**Metal-geared servo for models and small robots**

**Who needs it, and why**
- Builders of large model cars, aircraft and small robot arms. They want a strong position servo that drops into the mounts and horns they already own.

**What it must do**
- Turn an output through 180° to the angle set by a standard pulse command.
- Give at least 35 kg·cm (3.43 N·m) at stall on 7.4 V.
- Lift and hold 4.7 kg on a 25 mm horn: hold without limit, lift for a quarter of the time.
- Reach at least 280°/s unloaded on 7.4 V.
- Survive 3.82 N·m at the output for a few seconds at a time, with that 25 mm horn loaded in any direction.

**What it must fit**
- Panel cut-out 41 × 20.5 mm, with four fixing holes on 48.5 × 10 mm that take 4.5 mm rubber inserts.
- Horns with the 25-tooth, 5.9 mm spline, held by an M3 × 6 screw.
- Three-way receiver plug at 2.54 mm pitch, on a lead of at least 250 mm.

**Limits**
- Height at most 50 mm, output included.
- Mass at most 80 g with its lead.
- Supply 6 to 7.4 V DC; 10 W while lifting the rated load.

**Environment**
- −30 to 60 °C.
- Dust and splashes to IP54.

**Business**
- 50,000 a year.
- Works cost about €14, for a shop price near €40.
- Processes and suppliers are open.

## Design

### What the horn asks of the motor

The rated load is 4.7 kg × 9.81 × 0.025 m = 1.15 N·m; I design for 1.16. At 3.82 N·m the same horn pulls sideways with 3.82 ÷ 0.025 = 153 N.

The cut-out leaves a body of 40 × 20 mm. With 1.4 mm of wall beside it and 0.1 mm of play all round, the motor can be 17 mm across. A bought 17 × 20 mm motor gives 13,600 rpm and 21 mN·m at 4.4 A; lead and bridge leave 4.2 A, so 20 mN·m.

The brief then brackets the ratio, taking 75 % gear efficiency as an estimate:
- Speed: 280°/s is 46.7 rpm, so at most 13,600 ÷ 46.7 = 291.
- Torque: at least 3.43 ÷ (0.020 × 0.75) = 229.

I take 257.

### Fitting 257:1 into 20 mm of width

| Choice | Taken | Alternative | Why it loses |
|---|---|---|---|
| Motor | brushed | brushless | three-phase drive and rotor sensing strain the €14 |
| Reduction | four meshes | three, 6.4:1 each | on the last 11-tooth, module 0.5 pinion the wheel needs 70 teeth, 35 mm across |
| Axes | three lines | a row of five | the end axes alone stand 37.75 mm apart in a 40 mm body |
| Middle case | aluminium | glass-filled nylon | 5 W × 0.0014 m ÷ (0.3 W/m·K × 0.00096 m²) adds up to 24 K at the motor |
| Other housings | moulded nylon | milled aluminium | cutting time on 150,000 pieces a year |

The motor stands upright at one end, the output at the other, and a centre pin between them. The first and third gears share the centre pin. The second gear runs above the motor. Its wheel is a hollow hat over a hood on the deck; the hood covers the motor pinion and carries the second pin.

### Teeth that carry 480 N

| Mesh | Teeth | Module | Wheel face |
|---|---|---|---|
| Motor to first gear | 9:51 | 0.3 | 0.9 mm |
| First to second | 11:49 | 0.3 | 1.3 mm |
| Second to third | 10:35 | 0.4 | 2.5 mm |
| Third to output | 11:32 | 0.5 | 4.4 mm |

The last mesh takes 3.82 N·m ÷ 8.0 mm = 478 N, or 508 N along the flank. That is 115 N/mm, and the flank pressure is √(115 × 113,000 × 1.43 ÷ π) ≈ 2,430 MPa. Only case-hardened steel comes near that: for few load cycles handbooks allow about 1.6 × 1,500 = 2,400 MPa. It has no margin there, so stall is for seconds. At the rated load the pressure is about 1,340 MPa.

Pinions are shifted outward to thicken their roots. The last two wheels are shifted slightly further inward, which leaves room for scatter in the moulded seats.

### Holding the output and the centre pin

The output runs in a 6 × 13 × 3.5 and a 4 × 11 × 4 mm ball bearing, 14.45 mm apart between middles. With the horn force halfway up the spline, the worst stall loads are:
- Upper: 508 × 0.51 + 153 × 1.35 ≈ 465 N, against a static rating of 440 N.
- Lower: 508 × 0.49 + 153 × 0.35 ≈ 302 N, against 350 N.

A larger upper bearing would eat into the 1.75 mm between it and the centre pin's bush. That leaves a small overload at stall, a static safety factor of 440 ÷ 465 = 0.95. Handbooks allow about 0.5 where a ball bearing need not run quietly, so I keep it; stall may mark its races slightly.

The centre pin is 1.99 mm thick. At stall its bending stress is 285 N × 2.9 mm ÷ 0.774 mm³ = 1,070 MPa, which calls for hardened bearing steel. Brass bushes spread its load to about 30 MPa on the plastic.

Two pegs on the output gear meet stops in cover and deck 5° beyond each end of travel.

### Keeping heat moving and water out

The motor sits in a 17.2 mm cradle in the aluminium, with heat-sink paste in the gap. Rubber rings seal the three case joints, the four screw heads and the shaft. The shaft ring has a 0.8 mm cord in a 0.625 mm gap, a 22 % squeeze. A rubber grommet grips the lead.

The controller folds the current back at 100 °C in the case. A limit of 85 °C would cut the rated lifting short on a 60 °C day, when the case reaches 98 °C. The NBR rings stand 100 °C, and motor, potentiometer, board parts and wires are specified for it. A case that hot burns fingers, so the label bears a hot-surface sign and the instructions must repeat the warning.

### How each piece is made

| Piece | Material | Process | What it asks of the shape |
|---|---|---|---|
| Middle case | aluminium 6063-T6 | extruded, sawn, milled, anodised | constant section; screw ports open to the inside |
| Gear cover, gear deck, bottom cover | PA6-GF30 | injection moulded | drafted walls and cores |
| Output gear | 16MnCr5 | metal injection moulded, tapped, hardened, ground | teeth moulded, because a stop peg stands in a hob's way |
| First, second, third gear | 16MnCr5 | metal injection moulded, wheel hobbed, hardened, ground | pinion moulded, because it ends against a wider face |
| Motor pinion | brass C360 | turned, hobbed | plain press bore |
| Two gear pins | 100Cr6 | cropped, hardened, ground | plain cylinders |
| Three bushes | brass C360 | turned, knurled | simple rings |
| Control board | FR4 | etched, reflowed | flat parts below, wires and capacitor above |
| Grommet | NBR | compression moulded | flange that strips from the core |
| Label | PET | printed, die cut | flat |

At 200,000 steel gears a year, moulding them near their final shape serves the cost aim better than cutting them from bar.

Motor, potentiometer, bearings, rings, screws, lead and plug are bought. The 220° potentiometer hangs under the output, which turns its shaft directly, so it measures the output itself and covers the 190° between the stops.

### Wires, assembly and service

No wire crosses a moving joint. Three thin wires run from potentiometer to board in a loop, long enough to be soldered outside the case.

1. Fit potentiometer, bush and lower bearing to the deck. Slide the first gear in under the hood, push in both pins, and screw on the motor.
2. Lower the deck onto the middle case. Add the second gear, output gear and third gear, and grease them.
3. Fit the cover with its shaft ring, bearing and two bushes.
4. Wire the board, push it in with the grommet, and solder the motor's tabs from below.
5. Close the bottom with four 32 mm screws, which reach 4.9 mm into the cover. Set neutral and test.

The same four screws open it for service. Changing the motor also means unsoldering two tabs.

### Check against the brief

| Target | Verdict |
|---|---|
| 41 × 20.5 mm cut-out | met: 40 × 20 mm; the 5 mm lead boot goes in first, with the servo tilted about 11° in a thin panel |
| Fixing holes, spline, horn screw, plug | met: 48.5 × 10 mm, 4.5 mm holes; 25 teeth, 5.9 mm; M3, 6 mm deep; 2.54 mm |
| Lead, 250 mm | met: about 300 mm |
| Height, 50 mm | met: 45.3 mm |
| Mass, 80 g | to be weighed: 71 g by design, but the lead's cores and the board's parts have no listed weight |
| 180° travel | met: 90° each way, with stops at 95°; obeying the pulse command is to be tested |
| 35 kg·cm at 7.4 V | to be tested: 0.020 × 257 × 0.75 ≈ 3.85 N·m; at 6 V a fifth less |
| 280°/s | to be tested: 13,600 rpm ÷ 257 = 317°/s before gear drag, for which 12 % is left |
| Survive 3.82 N·m | not shown: the last mesh's flanks lack margin, so a face wider than 4.4 mm must be worked out before release; tooth flanks and roots to be tested; the upper bearing is about 6 % over its static rating in the worst horn direction, which its safety factor of 0.95 allows |
| Hold and lift 4.7 kg | holding to be tested: an estimated 1.5 W of holding loss over 6,220 mm² at 10 W/m²K gives 24 K, so 84 °C on a 60 °C day. Lifting a quarter of the time and holding in between is to be tested too: 9.4 W in less 1.16 N·m × 3.85 rad/s out loses 5 W, and 0.25 × 5 W + 0.75 × 1.5 W = 2.4 W gives 38 K, so 98 °C. Current folds back at 100 °C, which leaves 0.4 W for no-load current while lifting; if it takes more, the firmware must lift slower. The winding's temperature is to be tested in the same runs. |
| 10 W while lifting | not shown: 7.4 V × 4.2 A × 1.16 ÷ 3.82 = 9.4 W leaves 0.6 W for no-load current, which the motor's supplier must state; beyond that, lifting must slow too. Running at 6 V is to be tested |
| −30 to 60 °C, IP54 | to be tested |
| 50,000 a year | not shown: cycle times and mould cavities must be worked out with suppliers |
| €14 | not costed: quotes are needed for every piece; served by the brushed motor, moulded housings and moulded gears, strained by the parts rated for 100 °C |

Trade-offs and open points:
- Free play at the horn is an estimated 1°.
- Gear seats are held within zones of 0.095 and 0.115 mm, and gear bores within 0.04 mm. That is tight for these processes, so moulds and jigs need trimming at first article, and a few trains may still run tight. That stays open: zones or backlash must change until the worst stack turns freely.
- There is no brake. A load falls when power is cut, and the stops are not made to catch it. The instructions must warn of this, and call for a separate catch wherever a falling load could hurt someone. Whether that is enough is still to be asked of the buyer.

design.py (build123d, millimetres) builds the pieces and their assembly, and ends with product, the parts list, where each made piece names the folder of its shop programs. Its other words: bodies: what moves as one, the first standing still; joins: how the copies of a body hold; joints: a tree, each at 0 in the pose drawn; couples: gears, screws, belts and cables; cables: drawn only; order: each copy with the way it comes from, and how far; show: about six seconds of the product at work; in_place: wound, tied or threaded where it sits; yearly: how many are made in a year; spec: the ratings, loads, sizes and flows of such a product; drives: what moves each axis; tools: tool points with their payload; tolerances: datums, sizes and fits that matter, by piece. Part 1 of 2:

FILE: design.py
"""Standard-size digital servo, 35 kg cm, 180 degrees, with a metal gear train.

Sizes are in the servo's own frame: X along the case toward the motor, Y across, Z from the
back of the bottom cover toward the spline."""

from collections import namedtuple
from math import acos, atan2, cos, degrees, pi, radians, sin, tan

from build123d import *


# Case
LENGTH, WIDTH, CORNER_R = 40, 20, 1
BOTTOM_H, CASE_H, DECK_H, COVER_H = 2.5, 24, 2, 10
CASE_Z = BOTTOM_H
DECK_Z = CASE_Z + CASE_H
COVER_Z = DECK_Z + DECK_H
DRAFT, CORE_DRAFT, INSIDE_R = 1, 0.5, 0.4
LEAD_IN = 0.3

# Case screws and seals
SCREW_X, SCREW_Y = 17.4, 7.4
SCREW_D, SCREW_PITCH, SCREW_L, SCREW_HEAD_D, SCREW_HEAD_H = 1.6, 0.6, 32, 3.6, 0.9  # drawn to about 80 N each
SCREW_CLEAR_D, SCREW_PILOT_D = 1.8, 1.3
SCREW_PLACES = [(sx * SCREW_X, sy * SCREW_Y) for sx in (-1, 1) for sy in (-1, 1)]
Ring = namedtuple("Ring", "cord radius groove_w groove_h")  # it passes outside each screw at radius
CASE_RING, COVER_RING = Ring(0.7, 1.8, 0.9, 0.52), Ring(0.7, 1.75, 0.9, 0.52)  # each is stretched 4 % onto its inner wall
SCREW_RING_CORD, SCREW_RING_SEAT_D, SCREW_RING_SEAT_H = 0.5, 2.8, 0.4

# Motor
MOTOR_D, MOTOR_L, MOTOR_Z = 17, 20, 24
MOTOR_BOSS_D, MOTOR_BOSS_H, MOTOR_BACK_BOSS_H, MOTOR_SHAFT_D, MOTOR_PLATE = 5, 1.3, 0.4, 1.5, 1.5
MOTOR_SCREW_Y, MOTOR_SCREW_D, MOTOR_SCREW_PITCH, MOTOR_SCREW_L = 5.5, 1.6, 0.35, 3
MOTOR_TAB_Y, MOTOR_TAB_W, MOTOR_TAB_L, MOTOR_TAB_HOLE_D = 5.6, 1.2, 2, 1.5
MOTOR_PINION_Z, MOTOR_PINION_H, MOTOR_PINION_BORE = 25.5, 2.4, 1.45

# Gear train, 257 : 1; 20 degree involutes with round roots, the pinions shifted out and the wheels in
Gear = namedtuple("Gear", "module teeth shift backlash addendum pressure_angle foot", defaults=(1, 20, 0.3))  # foot: height of the root's arc, in modules
PINION_BACKLASH, FAST_BACKLASH, SLOW_BACKLASH = 0.01, 0.06, 0.03  # off the teeth of pinions, of wheels 1 and 2, and of the last two wheels
PINION_ADDENDUM = 0.9  # leaves a land of 0.4 modules on the hardened tips
MOTOR_PINION, WHEEL_1 = Gear(0.3, 9, 0.45, PINION_BACKLASH, PINION_ADDENDUM), Gear(0.3, 51, -0.45, FAST_BACKLASH)  # module 0.3 is the finest hob
PINION_1, WHEEL_2 = Gear(0.3, 11, 0.45, PINION_BACKLASH, PINION_ADDENDUM), Gear(0.3, 49, -0.45, FAST_BACKLASH)
# The last two wheels are shifted further in than their pinions out, which leaves room for the scatter of the moulded seats
PINION_2, WHEEL_3 = Gear(0.4, 10, 0.4, PINION_BACKLASH, PINION_ADDENDUM), Gear(0.4, 35, -0.48, SLOW_BACKLASH)
PINION_3, OUTPUT_WHEEL = Gear(0.5, 11, 0.4, PINION_BACKLASH, PINION_ADDENDUM), Gear(0.5, 32, -0.46, SLOW_BACKLASH, foot=0.7)  # its moulded roots are fully round
OUTPUT_X = -10.2
CENTRE_X = OUTPUT_X + PINION_3.module * (PINION_3.teeth + OUTPUT_WHEEL.teeth) / 2
MOTOR_X = CENTRE_X + WHEEL_1.module * (MOTOR_PINION.teeth + WHEEL_1.teeth) / 2
MOTOR_SCREW_PLACES = [(MOTOR_X, -MOTOR_SCREW_Y), (MOTOR_X, MOTOR_SCREW_Y)]
TRAVEL, OVERTRAVEL = 90, 5  # each way from neutral
SEAT_POSITION, CENTRE_SEAT_POSITION = 0.115, 0.095  # zones for the seats of pins, bearings and motor, and for those of the centre pin, which is in every mesh
BORE_POSITION = 0.04  # zone for each compound gear's bore; its jig nests on the pinion's teeth
GEAR_ROOM = 0.2  # between tooth tips and mouldings

# Compound gears, each wheel and pinion in one piece, and their pins
BORE_D, BORE_CHAMFER, PIN_D, PIN_CHAMFER, TOOTH_LEAD = 2, 0.1, 1.99, 0.15, 0.2  # snug in the bushes and in gear 3, whose play shows at the horn
FAST_BORE_D = 2.02  # gears 1 and 2 run freer
END_PLAY, PIN_END_PLAY = 0.15, 0.2  # of each gear, and of each pin
LAYER_GAP = END_PLAY + 0.2  # between teeth that pass over each other
WHEEL_1_H, WHEEL_2_H, WHEEL_3_H, OUTPUT_FACE = 0.9, 1.3, 2.5, 4.4
Bush = namedtuple("Bush", "outer height")
DECK_BUSH, COVER_BUSH = Bush(6, 2), Bush(5, 2.8)  # at stall the centre pin puts 30 MPa on their seats
BUSH_PRESS, BUSH_CHAMFER, BUSH_PROUD, BUSH_WALL = 0.04, 0.2, 0.2, 1.2  # knurled on top of the press
DECK_BUSH_Z = MOTOR_Z
GEAR_1_Z = DECK_BUSH_Z + DECK_BUSH.height
WHEEL_2_Z = GEAR_1_Z + WHEEL_1_H + LAYER_GAP
GEAR_3_Z = WHEEL_2_Z + WHEEL_2_H + LAYER_GAP
TRAIN_TOP = GEAR_3_Z + OUTPUT_FACE + LAYER_GAP + WHEEL_3_H
HAT_D, HAT_BORE_D, HAT_DEPTH, HAT_ROOF = 10.4, 8, 4, 1.6
HALF_TOOTH = 180 / PINION_2.teeth  # turns a gap toward the centre pin
COVER_BUSH_Z = TRAIN_TOP + END_PLAY
PIN_TOP = COVER_BUSH_Z + COVER_BUSH.height - PIN_END_PLAY
SECOND_PIN_Z = 29
TRAY_Z = GEAR_1_Z - BUSH_PROUD

# Output gear
SPLINE = Gear(0.224, 25, 0, 0, 1, 40)  # 25T servo spline
SPLINE_D, SPLINE_ROOT_D, SPLINE_Z, TIP_Z, TIP_CHAMFER = 5.9, 5.3, 41.3, 45.3, 0.3
HORN_THREAD_D, HORN_THREAD_L, HORN_DRILL_D, HORN_DRILL_L, HORN_SINK_D = 3, 6, 2.5, 8, 3.4  # for the M3 x 6 horn screw
SHOULDER_D, NECK_D, SHOULDER_R = 6.6, 5.4, 0.3
RECESS_BORE_D, RECESS_D, RECESS_H = 6.4, 11, 2.4  # cores the wheel out from below
Bearing = namedtuple("Bearing", "bore outer width")
UPPER_BEARING, LOWER_BEARING = Bearing(6, 13, 3.5), Bearing(4, 11, 4)  # 618/6 and 619/4, static ratings 440 and 350 N
UPPER_BEARING_Z, LOWER_BEARING_Z, BEARING_PRESS = TRAIN_TOP + LAYER_GAP, TRAY_Z - LOWER_BEARING.width, 0.06
BEARING_LEDGE, BEARING_RELIEF_H = 0.8, 0.15  # each seat's floor touches the outer ring only
OUTPUT_Z = LOWER_BEARING_Z
SLOT_W, SLOT_D, SLOT_H = 1.5, 2.7, 2.6  # drives the potentiometer
STOP_PEG_W, STOP_PEG_ROOM = 3, 0.15  # one peg above the wheel and one below, each just outside its bearing
SHAFT_RING_CORD, SHAFT_RING_SEAT_D, SHAFT_RING_SEAT_H, SHAFT_HOLE_D = 0.8, 7.25, 0.95, 6.3  # the ring is squeezed 22 % and fills 83 % of its room
SHAFT_RING_LEAD_L, SHAFT_RING_LEAD_ANGLE, SHAFT_RING_LEAD_R = 0.25, 20, 0.1  # lead-in to ISO 3601-2, its mouth wider than the free ring

# Gear cover
EDGE_R, BLEND_R = 0.6, 0.25
COVER_WALL, COVER_ROOF = 1.4, 1.1
PAD_W, PAD_END_X, PAD_H, PAD_EDGE_R = 14.6, 17, 1.6, 0.4
BOSS_D, BOSS_H, COLLAR_D, COLLAR_H, COLLAR_CHAMFER = 15.2, 2.3, 11, 2.9, 0.15
LABEL_W, LABEL_END_X, LABEL_BITE_R, LABEL_CORNER_R, LABEL_T, LABEL_ROOM = 12.4, 15.6, 10.7, 0.6, 0.1, 0.15
LUG_SPAN, LUG_W, LUG_H, LUG_R, LUG_BLEND_R = 54.2, 18.6, 2.9, 1, 0.6
LUG_HOLE_X, LUG_HOLE_Y, LUG_HOLE_D, LUG_GAP = 48.5, 10, 4.5, 2.8  # standard servo mounting pattern
RIB_W, RIB_H, RIB_L = 1.5, 3, 5.6
CORNER_BOSS_R, PILOT_DEPTH = 2, 8
PAD_WALL, PAD_ROOF, ROOF_RIB_W = 1.2, 1.1, 0.8
STOP_L, STOP_Y = 4.5, 5.3  # the buttresses that the upper peg meets

# Gear deck
DECK_FLOOR, TRAY_CORNER_R = 1.1, 2.9
SPIGOT_W, SPIGOT_H, COVER_PLAY, CASE_PLAY = 0.8, 0.9, 0.05, 0.1
GEAR_1_SLIDE = 1.3  # gear 1 drops in this far from its pin, and slides under the hood
POCKET_WALL, POCKET_FLOOR, POT_PILOT_HOLE_D = 1.2, 1.4, 3
HOOD_D, HOOD_Z, HOOD_WALL_Z, HOOD_POST_D = 7.2, 28.2, 29.8, 4.4
MOTOR_COLLAR_D, MOTOR_PAD_D, MOTOR_SEAT_D, MOTOR_SEAT_H, BUSH_FLOOR = 10.4, 5.4, 3.5, 1.3, 0.8
POT_SCREW_Y, POT_BOSS_D, POT_PILOT_D, POT_PILOT_L, POT_EAR_HOLE_D = 6.4, 4, 1.6, 5, 2.2
POT_SCREW_PLACES = [(OUTPUT_X, -POT_SCREW_Y), (OUTPUT_X, POT_SCREW_Y)]

# Middle case
CASE_WALL = 1.2
CRADLE_PLAY, CRADLE_WALL, INNER_R = 0.2, 1.3, 1.3  # the cradle is milled to size, and heat-sink paste fills its play
SCREW_PORT_D, SCREW_PORT_GAP = 2.1, 1.2
CRADLE_TOP_RELIEF, CRADLE_BOTTOM_RELIEF, CRADLE_LEAD = 3.6, 2.6, 0.15
GROOVES, GROOVE_Z, GROOVE_PITCH, GROOVE_W, GROOVE_DEPTH = 5, 8.5, 2.5, 1.2, 0.3  # cooling grooves; anodised with the rest
GROOVE_END_X, GROOVE_RUNOUT_R = 12.8, 8

# Bottom cover
FLANGE_H, BACK_NOTCH, BACK_NOTCH_R, BACK_INSET, BACK_EDGE_R = 1.1, 4.8, 1.5, 0.15, 0.3
BACK_WALL, WELL_CORNER = 1.1, 3.8

# Potentiometer and board
POT_L, POT_W, POT_H, POT_PLATE, POT_NOSE_H = 10, 8.4, 4.6, 0.8, 1
POT_Z = LOWER_BEARING_Z - POCKET_FLOOR
POT_SHAFT_D, POT_TAB_ROOM, POT_LUG_X, POT_LUG_PITCH, POT_LUG_L = 2.4, 0.3, -3.8, 2.5, 2.5
POT_TAB_W, POT_BEAD_R, POT_TAB_SPRING, POT_SPLIT_W, POT_SPLIT_L = 1.35, 0.25, 0.08, 0.4, 4
BOARD_X0, BOARD_ROOM, BOARD_T = -16.7, 0.25, 0.8
BOARD_Z = MOTOR_Z - MOTOR_L - MOTOR_BACK_BOSS_H - BOARD_T  # it seats on the motor's back boss
LEAD_PAD_X, LEAD_PAD_PITCH, LEAD_PAD_HOLE_D = -12.8, 2.3, 1
POT_PAD_X, POT_PAD_Y, POT_PAD_HOLE_D, POT_WIRE_D = -10.4, 6, 0.7, 0.8
LOOP_X, LOOP_Y, LOOP_Z, LOOP_R = -2, 6, 8.4, 3  # the potentiometer's wires lie in a service loop round the bulk capacitor

# Lead
CORE_D, LEAD_Z = 1.4, 5.3
GROMMET_W, GROMMET_H, GROMMET_L, GROMMET_R = 7.2, 3.8, 5, 0.6
NOTCH_W, NOTCH_H, GROMMET_FLANGE, GROMMET_LAP = 6, 4.4, 1.5, 1.2  # the flange laps the notch at both sides and above
NECK_SQUEEZE, CORE_SQUEEZE, LEAD_WEB = 0.15, 0.1, 0.5  # a side, in the notch and on each core
PLUG_L, PLUG_W, PLUG_T, PLUG_PITCH = 14, 8, 2.6, 2.54  # JR servo plug
PLUG_AT, PLUG_YAW, PLUG_ROLL = (-37.6, -0.8, 9.4), -6, -24
TIE_AT, TIE_YAW, TIE_D, TIE_PITCH, TIE_SPAN, TIE_TAIL = (-63.4, 0, 12), 33, 1.1, 1.25, 8.8, 0.6
# The hank, as (x, z) from the grommet to the plug
HANK = [(-31.8, 5.8), (-38.4, 6.2), (-44.6, 6.9), (-50.4, 8), (-55.5, 9.7), (-59.9, 12), (-62.6, 14.2), (-66.3, 18.5), (-70.4, 22.5), (-74.5, 24.8), (-78.7, 23.9),
        (-80.3, 21.2), (-78.6, 17.6), (-73.7, 14.1), (-66.4, 11.1), (-60.9, 8.2), (-54.8, 4.4), (-51.3, 0.7), (-49, -1.5), (-47.4, -1.6), (-46.9, 0.3), (-48.7, 2.9),
        (-53.4, 5.5), (-59.4, 8.9), (-65.2, 12.1), (-71.5, 14.4), (-77.2, 18.1), (-78.7, 21), (-77.5, 23), (-74.8, 23.1), (-71.2, 20.4), (-67.1, 16.4), (-63.9, 13.2),
        (-58.3, 9.7), (-52.2, 6.5), (-47.7, 3.8), (-45.5, 0.5), (-46.5, -2.5), (-49.7, -2.9), (-52.6, -0.3), (-56.3, 3.2), (-61.7, 7), (-67.6, 10.2), (-73.7, 12.7),
        (-79.8, 16.7), (-81.7, 21), (-79.6, 25), (-74.5, 26.2), (-69.2, 23.5), (-65, 19.5), (-61.3, 15.2), (-57.6, 12.4)]
LEAD_TWIST = [(-52, 10.6, 15), (-45.6, 9.8, 28)]  # (x, z, roll) where the lead turns into the plug

POSE = Location(Plane(origin=(0, 0, WIDTH / 2), x_dir=(0, -1, 0), z_dir=(-1, 0, 0)))
UP = (Align.CENTER, Align.CENTER, Align.MIN)
DOWN = (Align.CENTER, Align.CENTER, Align.MAX)
INNER_L, INNER_W = LENGTH - 2 * CASE_WALL, WIDTH - 2 * CASE_WALL
CEILING_Z = COVER_Z + COVER_H - COVER_ROOF


def level(z):
    return Plane.XY.offset(z)


def flat_face(builder, z):
    """The largest flat face at height z."""
    return builder.faces().filter_by(Plane.XY).filter_by_position(Axis.Z, z - 0.001, z + 0.001).sort_by(SortBy.AREA)[-1]


def tip_radius(gear):
    return gear.module * (gear.teeth / 2 + gear.addendum + gear.shift)


def root_radius(gear):
    return gear.module * (gear.teeth / 2 - 1.25 + gear.shift)


def half_tooth(gear, r):
    """Half the angle, in radians, that a tooth takes up at radius r."""
    alpha, pitch_r = radians(gear.pressure_angle), gear.module * gear.teeth / 2
    thickness = gear.module * (pi / 2 + 2 * gear.shift * tan(alpha)) - gear.backlash
    roll = acos(min(1, pitch_r * cos(alpha) / r))
    return thickness / 2 / pitch_r + tan(alpha) - alpha - tan(roll) + roll


def polar(r, angle):
    return r * cos(angle), r * sin(angle)


def toothed(gear, tip=None, root=None, turn=0):
    """The outline of a spur gear with a tooth on +X; one arc makes each root."""
    tip, root = tip or tip_radius(gear), root or root_radius(gear)
    pitch, foot = 2 * pi / gear.teeth, root + gear.foot * gear.module
    start = max(foot, gear.module * gear.teeth / 2 * cos(radians(gear.pressure_angle)))
    radii = [start + (tip - start) * share for share in (0, 0.15, 0.4, 0.7, 1)]
    with BuildSketch() as outline:
        with BuildLine():
            for k in range(gear.teeth):
                middle = k * pitch + radians(turn)
                for side in (-1, 1):
                    flank = [polar(r, middle + side * half_tooth(gear, r)) for r in radii]
                    ThreePointArc(*flank[:3])
                    ThreePointArc(*flank[2:])
                    if start > foot:
                        Line(polar(foot, middle + side * half_tooth(gear, foot)), flank[0])
                ThreePointArc(*[polar(tip, middle + side * half_tooth(gear, tip)) for side in (-1, 0, 1)])
                ThreePointArc(polar(foot, middle + half_tooth(gear, foot)), polar(root, middle + pitch / 2), polar(foot, middle + pitch - half_tooth(gear, foot)))
        make_face()
    return outline.sketch


def turned(*profile):
    """A solid of revolution about Z from (radius, z) corners."""
    with BuildPart() as solid:
        with BuildSketch(Plane.XZ):
            Polygon(*profile, align=None)
        revolve(axis=Axis.Z)
    return solid.part


def ring_path(ring, side=0):
    """What a ring encloses; side 1 and -1 give the outer and inner wall of its groove."""
    r = ring.radius + side * ring.groove_w / 2
    with BuildSketch() as loop:
        RectangleRounded(2 * (SCREW_X + r), 2 * (SCREW_Y + r), r)
    return loop.sketch


def spigot(inset, corner_room, gaps):
    """Straight lips with a lead-in between the screw bosses, inset from the outside of the case; gaps: (x, length, width)."""
    length, width = LENGTH - 2 * inset, WIDTH - 2 * inset
    with BuildPart() as lips:
        Box(length, width, SPIGOT_H, align=UP)
        chamfer(lips.edges().group_by(Axis.Z)[-1], LEAD_IN)
        with BuildSketch():
            Rectangle(length - 2 * SPIGOT_W, width - 2 * SPIGOT_W)
            add(corner_bosses(corner_room))
            for x, gap_l, gap_w in gaps:
                with Locations((x, 0)):
                    Rectangle(gap_l, gap_w)
        extrude(amount=SPIGOT_H, mode=Mode.SUBTRACT)
    return lips.part


def pad_outline(width, end_x):
    """An oblong from the output axis to end_x."""
    with BuildSketch() as oblong:
        with Locations(((OUTPUT_X + end_x - width / 2) / 2, 0)):
            SlotCenterToCenter(end_x - width / 2 - OUTPUT_X, width)
    return oblong.sketch


def label_outline(grow=0):
    with BuildSketch() as outline:
        add(pad_outline(LABEL_W + 2 * grow, LABEL_END_X + grow))
        with Locations((OUTPUT_X, 0)):
            Circle(LABEL_BITE_R - grow, mode=Mode.SUBTRACT)
        fillet(outline.vertices().group_by(Axis.X)[0], LABEL_CORNER_R + grow)
    return outline.sketch


def corner_bosses(grow=0):
    with BuildSketch() as bosses:
        with GridLocations(2 * (SCREW_X + CORNER_BOSS_R), 2 * (SCREW_Y + CORNER_BOSS_R), 2, 2):
            RectangleRounded(4 * CORNER_BOSS_R + 2 * grow, 4 * CORNER_BOSS_R + 2 * grow, CORNER_BOSS_R + grow)
    return bosses.sketch


def stop_blocks(length, inner_y):
    """The two blocks that a peg of the output gear meets squarely, OVERTRAVEL past each end of the travel."""
    lean = radians(OVERTRAVEL)
    face = [(OUTPUT_X + STOP_PEG_W / 2 / cos(lean) + y * tan(lean), y) for y in (WIDTH / 2, inner_y)]
    back = face[1][0] + length
    with BuildSketch() as blocks:
        Polygon(*face, (back, inner_y), (back, WIDTH / 2), align=None)
        mirror(about=Plane.XZ)
    return blocks.sketch


def press_seat(diameter, mouth, floor):
    """A round seat between two heights, with a lead-in at its mouth."""
    r, lead = diameter / 2, LEAD_IN if floor > mouth else -LEAD_IN
    return turned((0, mouth), (r + 0.1, mouth), (r, mouth + lead), (r, floor), (0, floor))


def shaft_ring_seat():
    """The room above the upper bearing: a relief over its inner ring, a lead-in with rounded edges, and the land that the shaft ring seals on."""
    relief, r = UPPER_BEARING.outer / 2 - 2 * BEARING_LEDGE, SHAFT_RING_SEAT_D / 2
    lead_in = [(r + SHAFT_RING_LEAD_L * tan(radians(SHAFT_RING_LEAD_ANGLE)), BEARING_RELIEF_H), (r, BEARING_RELIEF_H + SHAFT_RING_LEAD_L)]
    with BuildPart() as seat:
        with BuildSketch(Plane.XZ) as profile:
            Polygon((0, 0), (relief, 0), (relief, BEARING_RELIEF_H), *lead_in, (r, SHAFT_RING_SEAT_H), (0, SHAFT_RING_SEAT_H), align=None)
            fillet([profile.vertices().sort_by_distance(corner)[0] for corner in lead_in], SHAFT_RING_LEAD_R)
        revolve(axis=Axis.Z)
    return seat.part


def case_inside(inset=0):
    """The room inside the middle case, between its four screw ports."""
    x, y = INNER_L / 2 - inset, INNER_W / 2 - inset
    with BuildSketch() as room:
        Rectangle(2 * x, 2 * y)
        add(corner_bosses(inset), mode=Mode.SUBTRACT)
        fillet([v for v in room.vertices() if abs(v.X) > x - 0.01 or abs(v.Y) > y - 0.01], INNER_R - inset)
    return room.sketch


def gear_chamber():
    """The room inside the gear cover, from its rim."""
    ceiling, top = CEILING_Z - COVER_Z, COVER_H + PAD_H - PAD_ROOF
    stop, bush = GEAR_3_Z + OUTPUT_FACE + LAYER_GAP - COVER_Z, COVER_BUSH_Z + BUSH_PROUD - COVER_Z
    seat = UPPER_BEARING_Z + UPPER_BEARING.width - COVER_Z
    with BuildPart() as room:
        with BuildSketch():
            RectangleRounded(LENGTH - 2 * COVER_WALL, WIDTH - 2 * COVER_WALL, CORNER_R)
        extrude(amount=ceiling, taper=CORE_DRAFT)
        fillet(room.edges().group_by(Axis.Z)[-1], INSIDE_R)
        with BuildSketch(Plane((0, 0, ceiling), x_dir=(1, 0, 0), z_dir=(0, 0, -1))):  # screw bosses
            add(corner_bosses())
        extrude(amount=ceiling, taper=CORE_DRAFT, mode=Mode.SUBTRACT)
        with BuildSketch():  # room for the output gear and its peg
            with Locations((OUTPUT_X, 0)):
                Circle(tip_radius(OUTPUT_WHEEL) + GEAR_ROOM)
        extrude(amount=ceiling, taper=CORE_DRAFT)
        with BuildSketch(level(ceiling)):  # the pad is cored out round the bush bosses
            add(pad_outline(PAD_W - 2 * PAD_WALL, PAD_END_X - PAD_WALL))
            with Locations((OUTPUT_X, 0)):
                Circle(BOSS_D / 2 + 0.1, mode=Mode.SUBTRACT)
            with Locations((CENTRE_X, 0), (MOTOR_X, 0)):
                Circle(COVER_BUSH.outer / 2 + BUSH_WALL, mode=Mode.SUBTRACT)
            Rectangle(LENGTH, ROOF_RIB_W, mode=Mode.SUBTRACT)
        extrude(amount=top - ceiling)
        fillet(room.edges().group_by(Axis.Z)[-1], INSIDE_R / 2)
        with BuildSketch(level(bush)):  # the bosses hold the bushes over their whole length
            with Locations((CENTRE_X, 0), (MOTOR_X, 0)):
                Circle(COVER_BUSH.outer / 2 + BUSH_WALL)
        extrude(amount=ceiling - bush, mode=Mode.SUBTRACT)
        with BuildSketch(level(stop)):  # stops, which pass the bearing and clear wheel 3
            add(stop_blocks(STOP_L, STOP_Y))
            with Locations((OUTPUT_X, 0)):
                Circle(UPPER_BEARING.outer / 2 + 0.1, mode=Mode.SUBTRACT)
            with Locations((CENTRE_X, 0)):
                Circle(tip_radius(WHEEL_3) + GEAR_ROOM, mode=Mode.SUBTRACT)
        extrude(amount=top - stop, mode=Mode.SUBTRACT)
        with Locations((OUTPUT_X, 0, 0)):  # seats for the bearing's outer ring and the shaft ring
            add(press_seat(UPPER_BEARING.outer - BEARING_PRESS, ceiling, seat))
            with Locations((0, 0, seat)):
                add(shaft_ring_seat())
        with Locations((CENTRE_X, 0, 0), (MOTOR_X, 0, 0)):
            add(press_seat(COVER_BUSH.outer, bush, COVER_BUSH_Z + COVER_BUSH.height - COVER_Z))
    return room.part


def make_gear_cover():
    lug_top = Plane.XZ.shift_origin((0, 0, LUG_H))
    with BuildPart() as cover:
        with BuildSketch():
            RectangleRounded(LENGTH, WIDTH, CORNER_R)
        extrude(amount=COVER_H, taper=DRAFT)
        fillet(cover.edges().group_by(Axis.Z)[-1], EDGE_R)
        # label pad, round boss and collar
        with BuildSketch(level(COVER_H)):
            add(pad_outline(PAD_W, PAD_END_X))
        extrude(amount=PAD_H, taper=3 * DRAFT)
        fillet(cover.edges().group_by(Axis.Z)[-1], PAD_EDGE_R)
        fillet(flat_face(cover, COVER_H).inner_wires()[0].edges(), BLEND_R)
        for diameter, height in ((BOSS_D, BOSS_H), (COLLAR_D, COLLAR_H)):
            with BuildSketch(level(COVER_H)):
                with Locations((OUTPUT_X, 0)):
                    Circle(diameter / 2)
            extrude(amount=height, taper=3 * DRAFT)
            fillet(cover.edges().group_by(Axis.Z)[-1], PAD_EDGE_R / 2)
        with BuildSketch(level(COVER_H + PAD_H)):
            add(label_outline(LABEL_ROOM))
        extrude(amount=-LABEL_T, mode=Mode.SUBTRACT)
        # lugs, each with two open holes and a rib
        with BuildSketch() as lugs:
            RectangleRounded(LUG_SPAN, LUG_W, LUG_R)
            with GridLocations(LUG_HOLE_X, LUG_HOLE_Y, 2, 2):
                Circle(LUG_HOLE_D / 2, mode=Mode.SUBTRACT)
            with GridLocations(LUG_SPAN, LUG_HOLE_Y, 2, 2):
                Rectangle(LUG_SPAN - LUG_HOLE_X, LUG_GAP, mode=Mode.SUBTRACT)
            fillet([v for v in lugs.vertices() if abs(v.X) > LUG_SPAN / 2 - 0.01 and abs(v.Y) < LUG_HOLE_Y / 2 + LUG_GAP / 2 + 0.01], LEAD_IN)
        extrude(amount=LUG_H, taper=DRAFT)
        with BuildSketch(lug_top):  # blend at the roots
            toe = LENGTH / 2 + LUG_BLEND_R - 0.1
            Rectangle(2 * toe, LUG_BLEND_R, align=(Align.CENTER, Align.MIN))
            with Locations((-toe, LUG_BLEND_R), (toe, LUG_BLEND_R)):
                Circle(LUG_BLEND_R, mode=Mode.SUBTRACT)
        extrude(amount=WIDTH / 2 - CORNER_R, both=True)
        with BuildSketch(lug_top):
            wall = LENGTH / 2 - (LUG_H + RIB_H) * tan(radians(DRAFT))
            Polygon((-wall - RIB_L, 0), (wall + RIB_L, 0), (wall, RIB_H), (-wall, RIB_H), align=None)
        extrude(amount=RIB_W / 2, both=True)
        # inside
        add(gear_chamber(), mode=Mode.SUBTRACT)
        with Locations((OUTPUT_X, 0, COVER_H)):
            Cylinder(SHAFT_HOLE_D / 2, COLLAR_H, align=UP, mode=Mode.SUBTRACT)
        chamfer(flat_face(cover, COVER_H + COLLAR_H).inner_wires()[0].edges(), COLLAR_CHAMFER)
        with BuildSketch():
            with Locations(*SCREW_PLACES):
                Circle(SCREW_PILOT_D / 2)
        extrude(amount=PILOT_DEPTH, taper=CORE_DRAFT, mode=Mode.SUBTRACT)
    return cover.part


def hood_room():
    """The room for the motor's boss and pinion under the deck's hood."""
    r, floor, roof = MOTOR_BOSS_D / 2 + 0.02, MOTOR_Z - DECK_Z, HOOD_Z - DECK_Z
    return turned((0, floor), (r + LEAD_IN, floor), (r, floor + LEAD_IN), (r, floor + MOTOR_BOSS_H), (HOOD_POST_D / 2, roof), (0, roof))


def wheel_1_way():
    """Where wheel 1 drops in and slides to its pin."""
    with BuildSketch() as way_in:
        with Locations((CENTRE_X - GEAR_1_SLIDE / 2, 0)):
            SlotCenterToCenter(GEAR_1_SLIDE, 2 * (tip_radius(WHEEL_1) + GEAR_ROOM))
    return way_in.sketch


def tray_outline():
    """The sunken floor of the deck, with the two stops for the lower peg."""
    inset = COVER_WALL + COVER_PLAY + SPIGOT_W
    with BuildSketch() as tray:
        Rectangle(LENGTH - 2 * inset, WIDTH - 2 * inset)
        add(corner_bosses(TRAY_CORNER_R - CORNER_BOSS_R), mode=Mode.SUBTRACT)
        add(stop_blocks(CENTRE_X - OUTPUT_X - STOP_PEG_W, STOP_PEG_W), mode=Mode.SUBTRACT)
        with Locations((OUTPUT_X, 0)):
            Circle(LOWER_BEARING.outer / 2 + STOP_PEG_ROOM)
        add(wheel_1_way())
    return tray.sketch


def make_gear_deck():
    floor, motor, pot = TRAY_Z - DECK_Z, MOTOR_Z - DECK_Z, POT_Z - DECK_Z
    under, top, bearing = floor - DECK_FLOOR, WHEEL_2_Z + HAT_DEPTH - DECK_Z, LOWER_BEARING_Z - DECK_Z
    with BuildPart() as deck:
        extrude(case_inside(CASE_PLAY), amount=under)  # pilots in the middle case
        chamfer(deck.edges().group_by(Axis.Z)[0], LEAD_IN)
        extrude(ring_path(CASE_RING, -1), amount=-CASE_RING.groove_h)  # carries the case ring, and bears on the screw ports
        with BuildSketch():
            RectangleRounded(LENGTH, WIDTH, CORNER_R)
        extrude(amount=DECK_H)
        with BuildSketch(level(DECK_H)):  # groove for the cover's ring
            add(ring_path(COVER_RING, 1))
            add(ring_path(COVER_RING, -1), mode=Mode.SUBTRACT)
        extrude(amount=-COVER_RING.groove_h, mode=Mode.SUBTRACT)
        with BuildSketch(level(floor)):
            add(tray_outline())
        extrude(amount=DECK_H - floor, mode=Mode.SUBTRACT)
        with Locations((0, 0, DECK_H)):  # lips that pilot the cover, with gaps for the output gear and wheel 1
            add(spigot(COVER_WALL + COVER_PLAY, COVER_PLAY, [(OUTPUT_X, 7.4, WIDTH), (-LENGTH / 2, 6, 8), (CENTRE_X - GEAR_1_SLIDE / 2, 6, WIDTH)]))
        with Locations((MOTOR_X, 0, 0)):  # hood over the motor pinion
            add(turned((0, motor), (MOTOR_COLLAR_D / 2, motor), (MOTOR_COLLAR_D / 2, under), (HOOD_D / 2, under), (HOOD_D / 2, floor),
                       (HOOD_D / 2 - 0.1, HOOD_WALL_Z - DECK_Z), (0, HOOD_WALL_Z - DECK_Z)))
        with Locations((CENTRE_X, 0, floor)):  # window for wheel 1
            Cone(tip_radius(WHEEL_1) + GEAR_ROOM - 0.05, tip_radius(WHEEL_1) + GEAR_ROOM, top - floor, align=UP, mode=Mode.SUBTRACT)
        with Locations((MOTOR_X, 0, HOOD_Z - DECK_Z)):  # post for the second pin
            Cone(HOOD_POST_D / 2, HOOD_POST_D / 2 - 0.05, top + DECK_Z - HOOD_Z, align=UP)
        with Locations((CENTRE_X, 0, under)):  # boss for the bush; its floor gives way to the motor
            Cylinder(DECK_BUSH.outer / 2 + BUSH_WALL, under - motor + BUSH_FLOOR, align=DOWN)
        with Locations((MOTOR_X, 0, motor)):
            Cylinder(MOTOR_D / 2 + GEAR_ROOM, BUSH_FLOOR, align=DOWN, mode=Mode.SUBTRACT)
        with Locations(*[(x, y, motor) for x, y in MOTOR_SCREW_PLACES]):  # pads for the motor's face
            Cylinder(MOTOR_PAD_D / 2, under - motor, align=UP)
        with BuildSketch(level(under)):  # pocket for the lower bearing
            with Locations((OUTPUT_X, 0)):
                Circle(LOWER_BEARING.outer / 2 + POCKET_WALL)
        extrude(amount=pot - under, taper=CORE_DRAFT)
        with BuildSketch(level(under)):  # bosses for the potentiometer
            with Locations(*POT_SCREW_PLACES):
                Circle(POT_BOSS_D / 2)
        extrude(amount=pot - POT_H - under, taper=CORE_DRAFT)
        with BuildSketch(level(pot - POT_H)):
            with Locations(*POT_SCREW_PLACES):
                Circle(POT_PILOT_D / 2)
        extrude(amount=POT_PILOT_L, taper=CORE_DRAFT, mode=Mode.SUBTRACT)
        # seats and holes
        with Locations((MOTOR_X, 0, 0)):
            add(hood_room(), mode=Mode.SUBTRACT)
            add(press_seat(BORE_D, top, SECOND_PIN_Z - DECK_Z), mode=Mode.SUBTRACT)
        with Locations((CENTRE_X, 0, 0)):
            add(press_seat(DECK_BUSH.outer, floor, DECK_BUSH_Z - DECK_Z), mode=Mode.SUBTRACT)
        with Locations((OUTPUT_X, 0, 0)):
            add(press_seat(LOWER_BEARING.outer - BEARING_PRESS, floor, bearing), mode=Mode.SUBTRACT)
        with Locations((OUTPUT_X, 0, bearing)):
            Cylinder(LOWER_BEARING.outer / 2 - BEARING_LEDGE, 2 * BEARING_RELIEF_H, align=DOWN, mode=Mode.SUBTRACT)
            Hole(POT_PILOT_HOLE_D / 2)
        with Locations(*[(x, y, floor) for x, y in MOTOR_SCREW_PLACES]):
            CounterBoreHole(SCREW_CLEAR_D / 2, MOTOR_SEAT_D / 2, floor - motor - MOTOR_SEAT_H, floor - motor)
        with Locations(*SCREW_PLACES):
            Hole(SCREW_CLEAR_D / 2)
    return deck.part


def case_profile(stock=0):
    """The extrusion: a tube with four open screw ports and a motor cradle, in which stock is left."""
    bore = (MOTOR_D + CRADLE_PLAY) / 2
    with BuildSketch() as bay:  # for potentiometer and capacitor
        add(case_inside())
        with Locations((MOTOR_X, 0)):
            Circle(bore + CRADLE_WALL, mode=Mode.SUBTRACT)
            Rectangle(LENGTH, WIDTH, align=(Align.MIN, Align.CENTER), mode=Mode.SUBTRACT)
        fillet(bay.vertices().group_by(Axis.X)[-1], 1)
    with BuildSketch() as profile:
        RectangleRounded(LENGTH, WIDTH, CORNER_R)
        add(bay.sketch, mode=Mode.SUBTRACT)
        with Locations((MOTOR_X, 0)):
            Circle(bore - stock, mode=Mode.SUBTRACT)
        for x, y in SCREW_PLACES:
            with Locations(Location((x, y), degrees(atan2(-y / SCREW_Y, -x / SCREW_X)))):
                Circle(SCREW_PORT_D / 2, mode=Mode.SUBTRACT)
                Rectangle(2 * CORNER_BOSS_R, SCREW_PORT_GAP, align=(Align.MIN, Align.CENTER), mode=Mode.SUBTRACT)
    return profile.sketch


def make_middle_case():
    with BuildPart() as case:
        extrude(case_profile(), amount=CASE_H)
        for plane, relief in ((Plane.XY, CRADLE_BOTTOM_RELIEF), (Plane((0, 0, CASE_H), z_dir=(0, 0, -1), x_dir=(1, 0, 0)), CRADLE_TOP_RELIEF)):
            with BuildSketch(plane):  # the cradle stands back from board and deck
                add(case_inside())
            extrude(amount=relief, mode=Mode.SUBTRACT)
            with BuildSketch(plane):  # rebate for the ring
                add(ring_path(CASE_RING, 1))
            extrude(amount=CASE_RING.groove_h, mode=Mode.SUBTRACT)
        with Locations((MOTOR_X, 0, CASE_H - CRADLE_TOP_RELIEF)):  # lead-in for the motor
            bore = (MOTOR_D + CRADLE_PLAY) / 2
            Cone(bore - CRADLE_LEAD, bore + CRADLE_LEAD, 2 * CRADLE_LEAD, align=DOWN, mode=Mode.SUBTRACT)
        with Locations((-LENGTH / 2, 0, 0)):  # notch for the grommet
            Box(4 * CASE_WALL, NOTCH_W, NOTCH_H, align=UP, mode=Mode.SUBTRACT)
        with BuildSketch(*[level(GROOVE_Z - CASE_Z - GROOVE_W / 2 + k * GROOVE_PITCH) for k in range(GROOVES)]):
            Rectangle(LENGTH + 2, WIDTH + 2)
            Rectangle(2 * GROOVE_END_X, WIDTH + 2, mode=Mode.SUBTRACT)
            with GridLocations(2 * GROOVE_END_X, WIDTH + 2 * (GROOVE_RUNOUT_R - GROOVE_DEPTH), 2, 2):
                Circle(GROOVE_RUNOUT_R)
            RectangleRounded(LENGTH - 2 * GROOVE_DEPTH, WIDTH - 2 * GROOVE_DEPTH, CORNER_R - GROOVE_DEPTH, mode=Mode.SUBTRACT)
        extrude(amount=GROOVE_W, mode=Mode.SUBTRACT)
    return case.part


def back_outline(length, width, notch, notch_r):
    """The cross-shaped back of the bottom cover, whose notches take the screw heads."""
    with BuildSketch() as cross:
        Rectangle(length, width)
        with GridLocations(LENGTH, WIDTH, 2, 2):
            RectangleRounded(2 * notch, 2 * notch, notch_r, mode=Mode.SUBTRACT)
        fillet([v for v in cross.vertices() if abs(v.X) > length / 2 - 0.01 or abs(v.Y) > width / 2 - 0.01], 0.5)
    return cross.sketch


def board_well(inset=0):
    """The room for the board between the lips of the bottom cover."""
    with BuildSketch() as well:
        Rectangle(*(side - 2 * (CASE_PLAY + SPIGOT_W + inset) for side in (INNER_L, INNER_W)))
        chamfer(well.vertices(), WELL_CORNER)
    return well.sketch


def make_bottom_cover():
    seat, inside = BOTTOM_H - FLANGE_H, 2 * (CASE_WALL + CASE_PLAY + SPIGOT_W)
    with BuildPart() as cover:
        with BuildSketch(level(seat)):
            RectangleRounded(LENGTH, WIDTH, CORNER_R)
        extrude(amount=FLANGE_H)
        with BuildSketch(level(seat)):
            add(back_outline(LENGTH - 2 * BACK_INSET, WIDTH - 2 * BACK_INSET, BACK_NOTCH, BACK_NOTCH_R))
        extrude(amount=-seat)
        fillet(cover.edges().group_by(Axis.Z)[0], BACK_EDGE_R)
        with BuildSketch(level(BOTTOM_H)):  # carries the case ring, and bears on the screw ports
            add(ring_path(CASE_RING, -1))
            add(board_well(), mode=Mode.SUBTRACT)
        extrude(amount=CASE_RING.groove_h)
        with Locations((0, 0, BOTTOM_H + CASE_RING.groove_h)):  # pilots in the case
            add(spigot(CASE_WALL + CASE_PLAY, INNER_R, [(-LENGTH / 2, 6, WIDTH)]))
        with BuildSketch(level(BACK_WALL)):  # room for the board's parts
            add(back_outline(LENGTH - inside, WIDTH - inside, BACK_NOTCH + BACK_WALL, BACK_NOTCH_R + BACK_WALL / 2))
        extrude(amount=BOTTOM_H - BACK_WALL, mode=Mode.SUBTRACT)
        fillet(flat_face(cover, BACK_WALL).edges(), INSIDE_R)
        with Locations(*[(x, y, seat) for x, y in SCREW_PLACES]):
            Hole(SCREW_CLEAR_D / 2)
            Cylinder(SCREW_RING_SEAT_D / 2, SCREW_RING_SEAT_H, align=UP, mode=Mode.SUBTRACT)
    return cover.part


def make_label():
    with BuildPart() as label:
        extrude(label_outline(), amount=LABEL_T)
    return label.part


def make_grommet():
    """Z points out of the case from its end face, Y toward the spline."""
    low, high = CASE_Z - LEAD_Z, CASE_Z + NOTCH_H - LEAD_Z
    with BuildPart() as grommet:
        with BuildSketch():
            RectangleRounded(GROMMET_W, GROMMET_H, GROMMET_R)
        extrude(amount=GROMMET_L, taper=DRAFT)
        fillet(grommet.edges().group_by(Axis.Z)[-1], LEAD_IN)
        with Locations((0, (low + high) / 2, 0)):  # neck
            Box(NOTCH_W + 2 * NECK_SQUEEZE, NOTCH_H + 2 * NECK_SQUEEZE, CASE_WALL, align=DOWN)
        with Locations((0, low, -LENGTH / 2 + SCREW_X + CASE_RING.radius + CASE_RING.groove_w / 2)):  # the case ring passes here
            Box(GROMMET_W, 2 * CASE_RING.groove_h, CASE_WALL, align=DOWN, mode=Mode.SUBTRACT)
        with BuildSketch(level(-CASE_WALL)):  # flange
            with Locations((0, -GROMMET_H / 2)):
                RectangleRounded(NOTCH_W + 2 * GROMMET_LAP, GROMMET_H / 2 + high + GROMMET_LAP, GROMMET_R, align=(Align.CENTER, Align.MIN))
        extrude(amount=-GROMMET_FLANGE)
        with BuildSketch():  # grips and seals the three cores
            with GridLocations(CORE_D, 0, 3, 1):
                Circle(CORE_D / 2 - CORE_SQUEEZE)
            Rectangle(2 * CORE_D, LEAD_WEB)
        extrude(amount=GROMMET_L, both=True, mode=Mode.SUBTRACT)
    return grommet.part


def stop_peg(inner_r, outer_r):
    with BuildSketch() as peg:
        Circle(outer_r)
        Circle(inner_r, mode=Mode.SUBTRACT)
        Rectangle(2 * outer_r, STOP_PEG_W, align=(Align.MAX, Align.CENTER), mode=Mode.INTERSECT)
    return peg.sketch


def output_blank(stock=0):
    """The output gear without its thread; stock is left on the journals."""
    neck, face, seat = TRAY_Z - OUTPUT_Z, GEAR_3_Z - OUTPUT_Z, UPPER_BEARING_Z - END_PLAY - OUTPUT_Z
    face_top, spline, tip = face + OUTPUT_FACE, SPLINE_Z - OUTPUT_Z, TIP_Z - OUTPUT_Z
    lower, upper, over = LOWER_BEARING.bore / 2 + stock, UPPER_BEARING.bore / 2 + stock, SPLINE_D / 2 + 0.1
    with BuildPart() as blank:
        with BuildSketch(level(spline)):
            add(toothed(SPLINE, SPLINE_D / 2, SPLINE_ROOT_D / 2))
        extrude(amount=tip - spline)
        add(turned((0, spline), (over, spline), (over, tip - TIP_CHAMFER - 0.1), (SPLINE_D / 2 - TIP_CHAMFER, tip), (0, tip)), mode=Mode.INTERSECT)
        with Locations((0, 0, tip)):
            Cone(HORN_SINK_D / 2 - 1, HORN_SINK_D / 2, 1, align=DOWN, mode=Mode.SUBTRACT)
        add(turned((0, 0), (lower - 0.1, 0), (lower, LEAD_IN), (lower, neck), (NECK_D / 2, neck), (NECK_D / 2, face), (SHOULDER_D / 2, face), (SHOULDER_D / 2, seat),
                   (upper, seat), (upper, spline - LEAD_IN), (over - 0.08, spline), (0, spline)))
        with BuildSketch(level(face)):
            add(toothed(OUTPUT_WHEEL))
        extrude(amount=OUTPUT_FACE)
        for z in (face, face_top):
            fillet(flat_face(blank, z).inner_wires()[0].edges(), SHOULDER_R)
        with BuildSketch(level(face)):
            Circle(RECESS_D / 2)
            Circle(RECESS_BORE_D / 2, mode=Mode.SUBTRACT)
        extrude(amount=RECESS_H, mode=Mode.SUBTRACT)
        fillet(flat_face(blank, face + RECESS_H).edges(), SHOULDER_R)
        with BuildSketch():
            Circle(SLOT_D / 2)
            Rectangle(SLOT_D, SLOT_W, mode=Mode.INTERSECT)
        extrude(amount=SLOT_H, mode=Mode.SUBTRACT)
        with BuildSketch(level(face)):  # the upper peg stands on teeth that never mesh
            add(stop_peg(UPPER_BEARING.outer / 2 + STOP_PEG_ROOM, tip_radius(OUTPUT_WHEEL) - 0.05))
        extrude(amount=seat - 0.05 - face)
        with BuildSketch(level(face)):
            add(stop_peg(LOWER_BEARING.outer / 2 + STOP_PEG_ROOM, root_radius(OUTPUT_WHEEL)))
        extrude(amount=neck + GEAR_ROOM - face)
    return blank.part


def make_output_gear():
    tip, drill = TIP_Z - OUTPUT_Z, HORN_DRILL_D / 2
    with BuildPart() as gear:
        add(output_blank())
        add(turned((0, tip - HORN_DRILL_L - drill * tan(radians(31))), (drill, tip - HORN_DRILL_L), (drill, tip - HORN_THREAD_L), (HORN_THREAD_D / 2, tip - HORN_THREAD_L),
                   (HORN_THREAD_D / 2, tip), (0, tip)), mode=Mode.SUBTRACT)
    return gear.part


def pinion(gear, start, end, turn=0):
    """Teeth between two heights, with a lead-in at the free end."""
    tip = tip_radius(gear)
    with BuildPart() as teeth:
        with BuildSketch(level(start)):
            add(toothed(gear, turn=turn))
        extrude(amount=end - start)
        add(turned((0, start), (tip + 0.1, start), (tip + 0.1, end - TOOTH_LEAD - 0.1), (tip - TOOTH_LEAD, end), (0, end)), mode=Mode.INTERSECT)
    return teeth.part


def pin_bore(diameter, start, end):
    r, lead = diameter / 2, BORE_CHAMFER
    return turned((0, start), (r + lead, start), (r, start + lead), (r, end - lead), (r + lead, end), (0, end))


def flat_gear(wheel, wheel_h, small, height, bore):
    """A flat wheel with its pinion on top."""
    with BuildPart() as gear:
        extrude(toothed(wheel), amount=wheel_h)
        add(pinion(small, wheel_h, height))
        add(pin_bore(bore, 0, height), mode=Mode.SUBTRACT)
    return gear.part


def make_gear_1():
    return flat_gear(WHEEL_1, WHEEL_1_H, PINION_1, GEAR_3_Z - GEAR_1_Z, FAST_BORE_D)


def make_gear_2():  # a hat that stands over the deck's hood
    crown, height = HAT_DEPTH + HAT_ROOF, TRAIN_TOP - WHEEL_2_Z
    with BuildPart() as gear:
        Cylinder(HAT_D / 2, crown, align=UP)
        chamfer(gear.edges().group_by(Axis.Z)[-1], LEAD_IN)
        extrude(toothed(WHEEL_2), amount=WHEEL_2_H)
        Cylinder(HAT_BORE_D / 2, HAT_DEPTH, align=UP, mode=Mode.SUBTRACT)
        fillet(flat_face(gear, HAT_DEPTH).edges(), SHOULDER_R)
        add(pinion(PINION_2, crown, height, HALF_TOOTH))
        add(pin_bore(FAST_BORE_D, HAT_DEPTH, height), mode=Mode.SUBTRACT)
    return gear.part


def make_gear_3():  # it runs with its pinion down
    return flat_gear(WHEEL_3, WHEEL_3_H, PINION_3, TRAIN_TOP - GEAR_3_Z, BORE_D)


def make_motor_pinion():
    with BuildPart() as part:
        add(pinion(MOTOR_PINION, 0, MOTOR_PINION_H))
        Cylinder(MOTOR_PINION_BORE / 2, MOTOR_PINION_H, align=UP, mode=Mode.SUBTRACT)
        chamfer(flat_face(part, 0).inner_wires()[0].edges(), BORE_CHAMFER)
    return part.part


def pin(diameter, length, lead):
    with BuildPart() as part:
        Cylinder(diameter / 2, length, align=UP)
        chamfer(part.edges().filter_by(GeomType.CIRCLE), lead)
    return part.part


def make_centre_pin():
    return pin(PIN_D, PIN_TOP - DECK_BUSH_Z, PIN_CHAMFER)


def make_second_pin():
    return pin(PIN_D, PIN_TOP - SECOND_PIN_Z, PIN_CHAMFER)


def pin_bush(size):
    with BuildPart() as bush:
        Cylinder((size.outer + BUSH_PRESS) / 2, size.height, align=UP)
        chamfer(bush.edges().filter_by(GeomType.CIRCLE), BUSH_CHAMFER)
        Cylinder(BORE_D / 2, size.height, align=UP, mode=Mode.SUBTRACT)
        chamfer(flat_face(bush, size.height).inner_wires()[0].edges(), PIN_CHAMFER)
    return bush.part


def make_pin_bush():
    return pin_bush(COVER_BUSH)


def make_deck_bush():
    return pin_bush(DECK_BUSH)


def board_outline():
    with BuildSketch() as outline:
        add(board_well(BOARD_ROOM))
        with Locations((BOARD_X0, 0)):  # room for the grommet's flange
            Rectangle(LENGTH, WIDTH, align=(Align.MAX, Align.CENTER), mode=Mode.SUBTRACT)
    return outline.sketch


def make_control_board():
    with BuildPart() as board:
        extrude(board_outline(), amount=BOARD_T)
        for centre, grid, diameter in (((MOTOR_X, 0), (0, 2 * MOTOR_TAB_Y, 1, 2), MOTOR_TAB_HOLE_D), ((LEAD_PAD_X, 0), (0, LEAD_PAD_PITCH, 1, 3), LEAD_PAD_HOLE_D),
                                       ((POT_PAD_X, POT_PAD_Y), (POT_LUG_PITCH, 0, 3, 1), POT_PAD_HOLE_D)):
            with Locations(centre), GridLocations(*grid):
                Cylinder(diameter / 2, BOARD_T, align=UP, mode=Mode.SUBTRACT)
    return board.part

# Bought parts


def make_motor():  # front face at z = 0
    with BuildPart() as motor:
        Cylinder(MOTOR_D / 2, MOTOR_L, align=DOWN)
        fillet(motor.edges().filter_by(GeomType.CIRCLE), 0.6)
        Cylinder(MOTOR_BOSS_D / 2, MOTOR_BOSS_H, align=UP)
        with Locations((0, 0, -MOTOR_L)):
            Cylinder(MOTOR_BOSS_D / 2, MOTOR_BACK_BOSS_H, align=DOWN)
        with Locations((0, 0, -MOTOR_PLATE)):  # inside the magnets
            Cylinder(6.1, MOTOR_L - 3.5, align=DOWN, mode=Mode.SUBTRACT)
        with Locations((0, 0, 1 - MOTOR_L)):
            Cylinder(MOTOR_SHAFT_D / 2 + 0.02, MOTOR_L + MOTOR_BOSS_H, align=UP, mode=Mode.SUBTRACT)
        with GridLocations(0, 2 * MOTOR_SCREW_Y, 1, 2):
            Cylinder(MOTOR_SCREW_D / 2, MOTOR_PLATE + 0.8, align=DOWN, mode=Mode.SUBTRACT)
        with Locations((0, 0, -MOTOR_L)), GridLocations(0, 2 * MOTOR_TAB_Y, 1, 2):
            Box(MOTOR_TAB_W, 0.4, MOTOR_TAB_L, align=DOWN)
    return motor.part


def make_motor_rotor():
    r, tip = MOTOR_SHAFT_D / 2, MOTOR_PINION_Z + MOTOR_PINION_H - MOTOR_Z
    return turned((0, 1.05 - MOTOR_L), (r, 1.05 - MOTOR_L), (r, -17.5), (2, -17.5), (2, -15), (5.9, -14), (5.9, -3), (2, -2), (r, -2), (r, tip - 0.15), (r - 0.15, tip), (0, tip))


def make_potentiometer():  # front face at z = 0
    with BuildPart() as pot:
        with BuildSketch():
            RectangleRounded(POT_L, POT_W, 1)
        extrude(amount=-POT_H)
        with BuildSketch(level(-POT_H)):
            RectangleRounded(POT_L, POT_W, 1)
            SlotCenterToCenter(2 * POT_SCREW_Y, POT_BOSS_D, rotation=90)
            with GridLocations(0, 2 * POT_SCREW_Y, 1, 2):
                Circle(POT_EAR_HOLE_D / 2, mode=Mode.SUBTRACT)
        extrude(amount=-POT_PLATE)
        Cylinder(POT_PILOT_HOLE_D / 2 - 0.05, POT_NOSE_H, align=UP)
        with Locations((0, 0, -1)):
            Cylinder(3.3, POT_H - 1.5, align=DOWN, mode=Mode.SUBTRACT)
            Cylinder(POT_SHAFT_D / 2 + 0.02, 3, align=UP, mode=Mode.SUBTRACT)
        with Locations((POT_LUG_X, 0, -POT_H - POT_PLATE)), GridLocations(0, POT_LUG_PITCH, 1, 3):
            Box(0.4, 1.2, POT_LUG_L, align=DOWN)
    return pot.part


def make_potentiometer_shaft():
    r, flats = POT_SHAFT_D / 2, OUTPUT_Z - POT_TAB_ROOM - POT_Z
    top = flats + SLOT_H
    with BuildPart() as shaft:
        add(turned((0, 0.55 - POT_H), (3.2, 0.55 - POT_H), (3.2, -1.05), (r, -1.05), (r, top), (0, top)))
        with Locations((0, 0, flats)), GridLocations(0, POT_TAB_W + POT_SHAFT_D, 1, 2):
            Box(2 * POT_SHAFT_D, POT_SHAFT_D, top, align=UP, mode=Mode.SUBTRACT)
        chamfer(shaft.edges().group_by(Axis.Z)[-1], 0.2)
        with BuildSketch(Plane.YZ):  # two beads on a split tab spring into the slot and take up its play
            with Locations((0, top - 2 * POT_BEAD_R)), GridLocations(SLOT_W + POT_TAB_SPRING - 2 * POT_BEAD_R, 0, 2, 1):
                Circle(POT_BEAD_R)
        extrude(amount=0.75 * r, both=True)
        with Locations((0, 0, top)):
            Box(2 * POT_SHAFT_D, POT_SPLIT_W, POT_SPLIT_L, align=DOWN, mode=Mode.SUBTRACT)
    return shaft.part


def bearing_ring(bearing, outer):
    r0, r1, w = bearing.bore / 2, bearing.outer / 2, bearing.width
    land = (r1 - r0) * 0.28
    if outer:
        return turned((r0 + land + 0.03, 0.3), (r1 - land, 0.3), (r1 - land, 0), (r1 - 0.1, 0), (r1, 0.1), (r1, w - 0.1), (r1 - 0.1, w), (r1 - land, w), (r1 - land, w - 0.3), (r0 + land + 0.03, w - 0.3))
    return turned((r0, 0.1), (r0 + 0.1, 0), (r0 + land, 0), (r0 + land, w), (r0 + 0.1, w), (r0, w - 0.1))


def make_upper_bearing_outer_ring():
    return bearing_ring(UPPER_BEARING, True)


def make_upper_bearing_inner_ring():
    return bearing_ring(UPPER_BEARING, False)


def make_lower_bearing_outer_ring():
    return bearing_ring(LOWER_BEARING, True)


def make_lower_bearing_inner_ring():
    return bearing_ring(LOWER_BEARING, False)


def cross_recess(top, span, depth):
    with BuildPart() as recess:
        with BuildSketch(level(top)):
            Rectangle(span, 0.5)
            Rectangle(0.5, span)
        extrude(amount=-depth)
        add(turned((0, top - depth), (0.35, top - depth), (span / 2, top), (0, top)), mode=Mode.INTERSECT)
    return recess.part


def make_case_screw():
    r, head = SCREW_D / 2, SCREW_HEAD_D / 2
    with BuildPart() as screw:
        add(turned((0, -SCREW_L), (r - 0.3, -SCREW_L), (r, 0.6 - SCREW_L), (r, 0), (head, 0), (head, SCREW_HEAD_H - 0.3), (head - 0.5, SCREW_HEAD_H), (0, SCREW_HEAD_H)))
        add(cross_recess(SCREW_HEAD_H, 1.8, 0.8), mode=Mode.SUBTRACT)
    return screw.part


def make_potentiometer_screw():
    with BuildPart() as screw:
        add(turned((0, -5), (0.2, -5), (1, -3.4), (1, 0), (1.9, 0), (1.9, 0.96), (1.3, 1.66), (0, 1.66)))
        add(cross_recess(1.66, 2, 1.1), mode=Mode.SUBTRACT)
    return screw.part


def make_motor_screw():
    r = MOTOR_SCREW_D / 2
    with BuildPart() as screw:
        add(turned((0, -MOTOR_SCREW_L), (r - 0.2, -MOTOR_SCREW_L), (r, 0.2 - MOTOR_SCREW_L), (r, 0), (1.6, 0), (1.6, 0.58), (1, 1.3), (0, 1.3)))
        add(cross_recess(1.3, 1.7, 0.9), mode=Mode.SUBTRACT)
    return screw.part


def laid_ring(ring):  # an O-ring as it lies in its groove
    path = ring_path(ring).wire()
    with BuildPart() as part:
        with BuildSketch(Plane(path @ 0, z_dir=path % 0)):
            Circle(ring.cord / 2)
        sweep(path=path)
    return part.part


def make_case_ring():
    return laid_ring(CASE_RING)


def make_cover_ring():
    return laid_ring(COVER_RING)


def make_shaft_ring():
    with BuildPart() as ring:
        Torus((UPPER_BEARING.bore + SHAFT_RING_SEAT_D) / 4, SHAFT_RING_CORD / 2)
    return ring.part


def make_screw_ring():
    with BuildPart() as ring:
        Torus((SCREW_D + SCREW_RING_CORD) / 2, SCREW_RING_CORD / 2)
    return ring.part


def make_plug():
    """The lead enters at x = 0."""
    with BuildPart() as plug:
        Box(PLUG_L, PLUG_W, PLUG_T, align=(Align.MIN, Align.CENTER, Align.CENTER))
        chamfer(plug.edges().filter_by(Axis.X).group_by(Axis.Z)[0], 0.5)  # the key
        with Locations((0, 0, -PLUG_T / 2)):
            Box(5, PLUG_W, PLUG_T, align=(Align.MIN, Align.CENTER, Align.MIN))
        with GridLocations(0, PLUG_PITCH, 1, 3):
            Box(4, 1.8, 1.8, mode=Mode.SUBTRACT)
            with Locations((PLUG_L, 0, 0)):
                Box(12, 1, 1, mode=Mode.SUBTRACT)
            with Locations((7.5, 0, PLUG_T / 2)):  # latch windows
                Box(3, 1.5, 0.8, mode=Mode.SUBTRACT)
    return plug.part


def make_twist_tie():
    """Wound about X, round the six strands of the hank."""
    half_y, half_z = (3 * CORE_D + TIE_D) / 2 + 0.1, (TIE_SPAN + TIE_D) / 2
    steps, points = 12, [(-1.4 * TIE_PITCH, half_y + TIE_TAIL, -half_z)]
    for k in range(round(2.4 * steps)):
        c, s = cos(2 * pi * k / steps + pi), sin(2 * pi * k / steps + pi)
        bulge = (abs(c) ** 4 + abs(s) ** 4) ** -0.25
        points.append((TIE_PITCH * (k / steps - 1.25), half_y * s * bulge, half_z * c * bulge))
    points.append((1.6 * TIE_PITCH, TIE_TAIL - half_y, half_z))
    with BuildPart() as tie:
        with BuildLine() as path:
            Spline(*points)
        with BuildSketch(Plane(path.line @ 0, z_dir=path.line % 0)):
            Circle(TIE_D / 2)
        sweep()
    return tie.part


def on(x, y, z, turn=(0, 0, 0)):
    return POSE * Location((x, y, z), turn)


def point(x, y, z):
    return [round(v, 3) for v in on(x, y, z).position]


def way(x, y, z):
    return [round(v, 3) for v in (Location((0, 0, 0), POSE.orientation) * Pos(Vector(x, y, z).normalized())).position]


PLUG_PLACE = Pos(PLUG_AT) * Rot(0, PLUG_YAW, 0) * Rot(-PLUG_ROLL, 0, 0)
FLIP = (180, 0, 0)

if __name__ == "__main__":
    bush, case_ring, screw_ring = make_pin_bush(), make_case_ring(), make_screw_ring()
    case_screw, motor_screw, pot_screw = make_case_screw(), make_motor_screw(), make_potentiometer_screw()
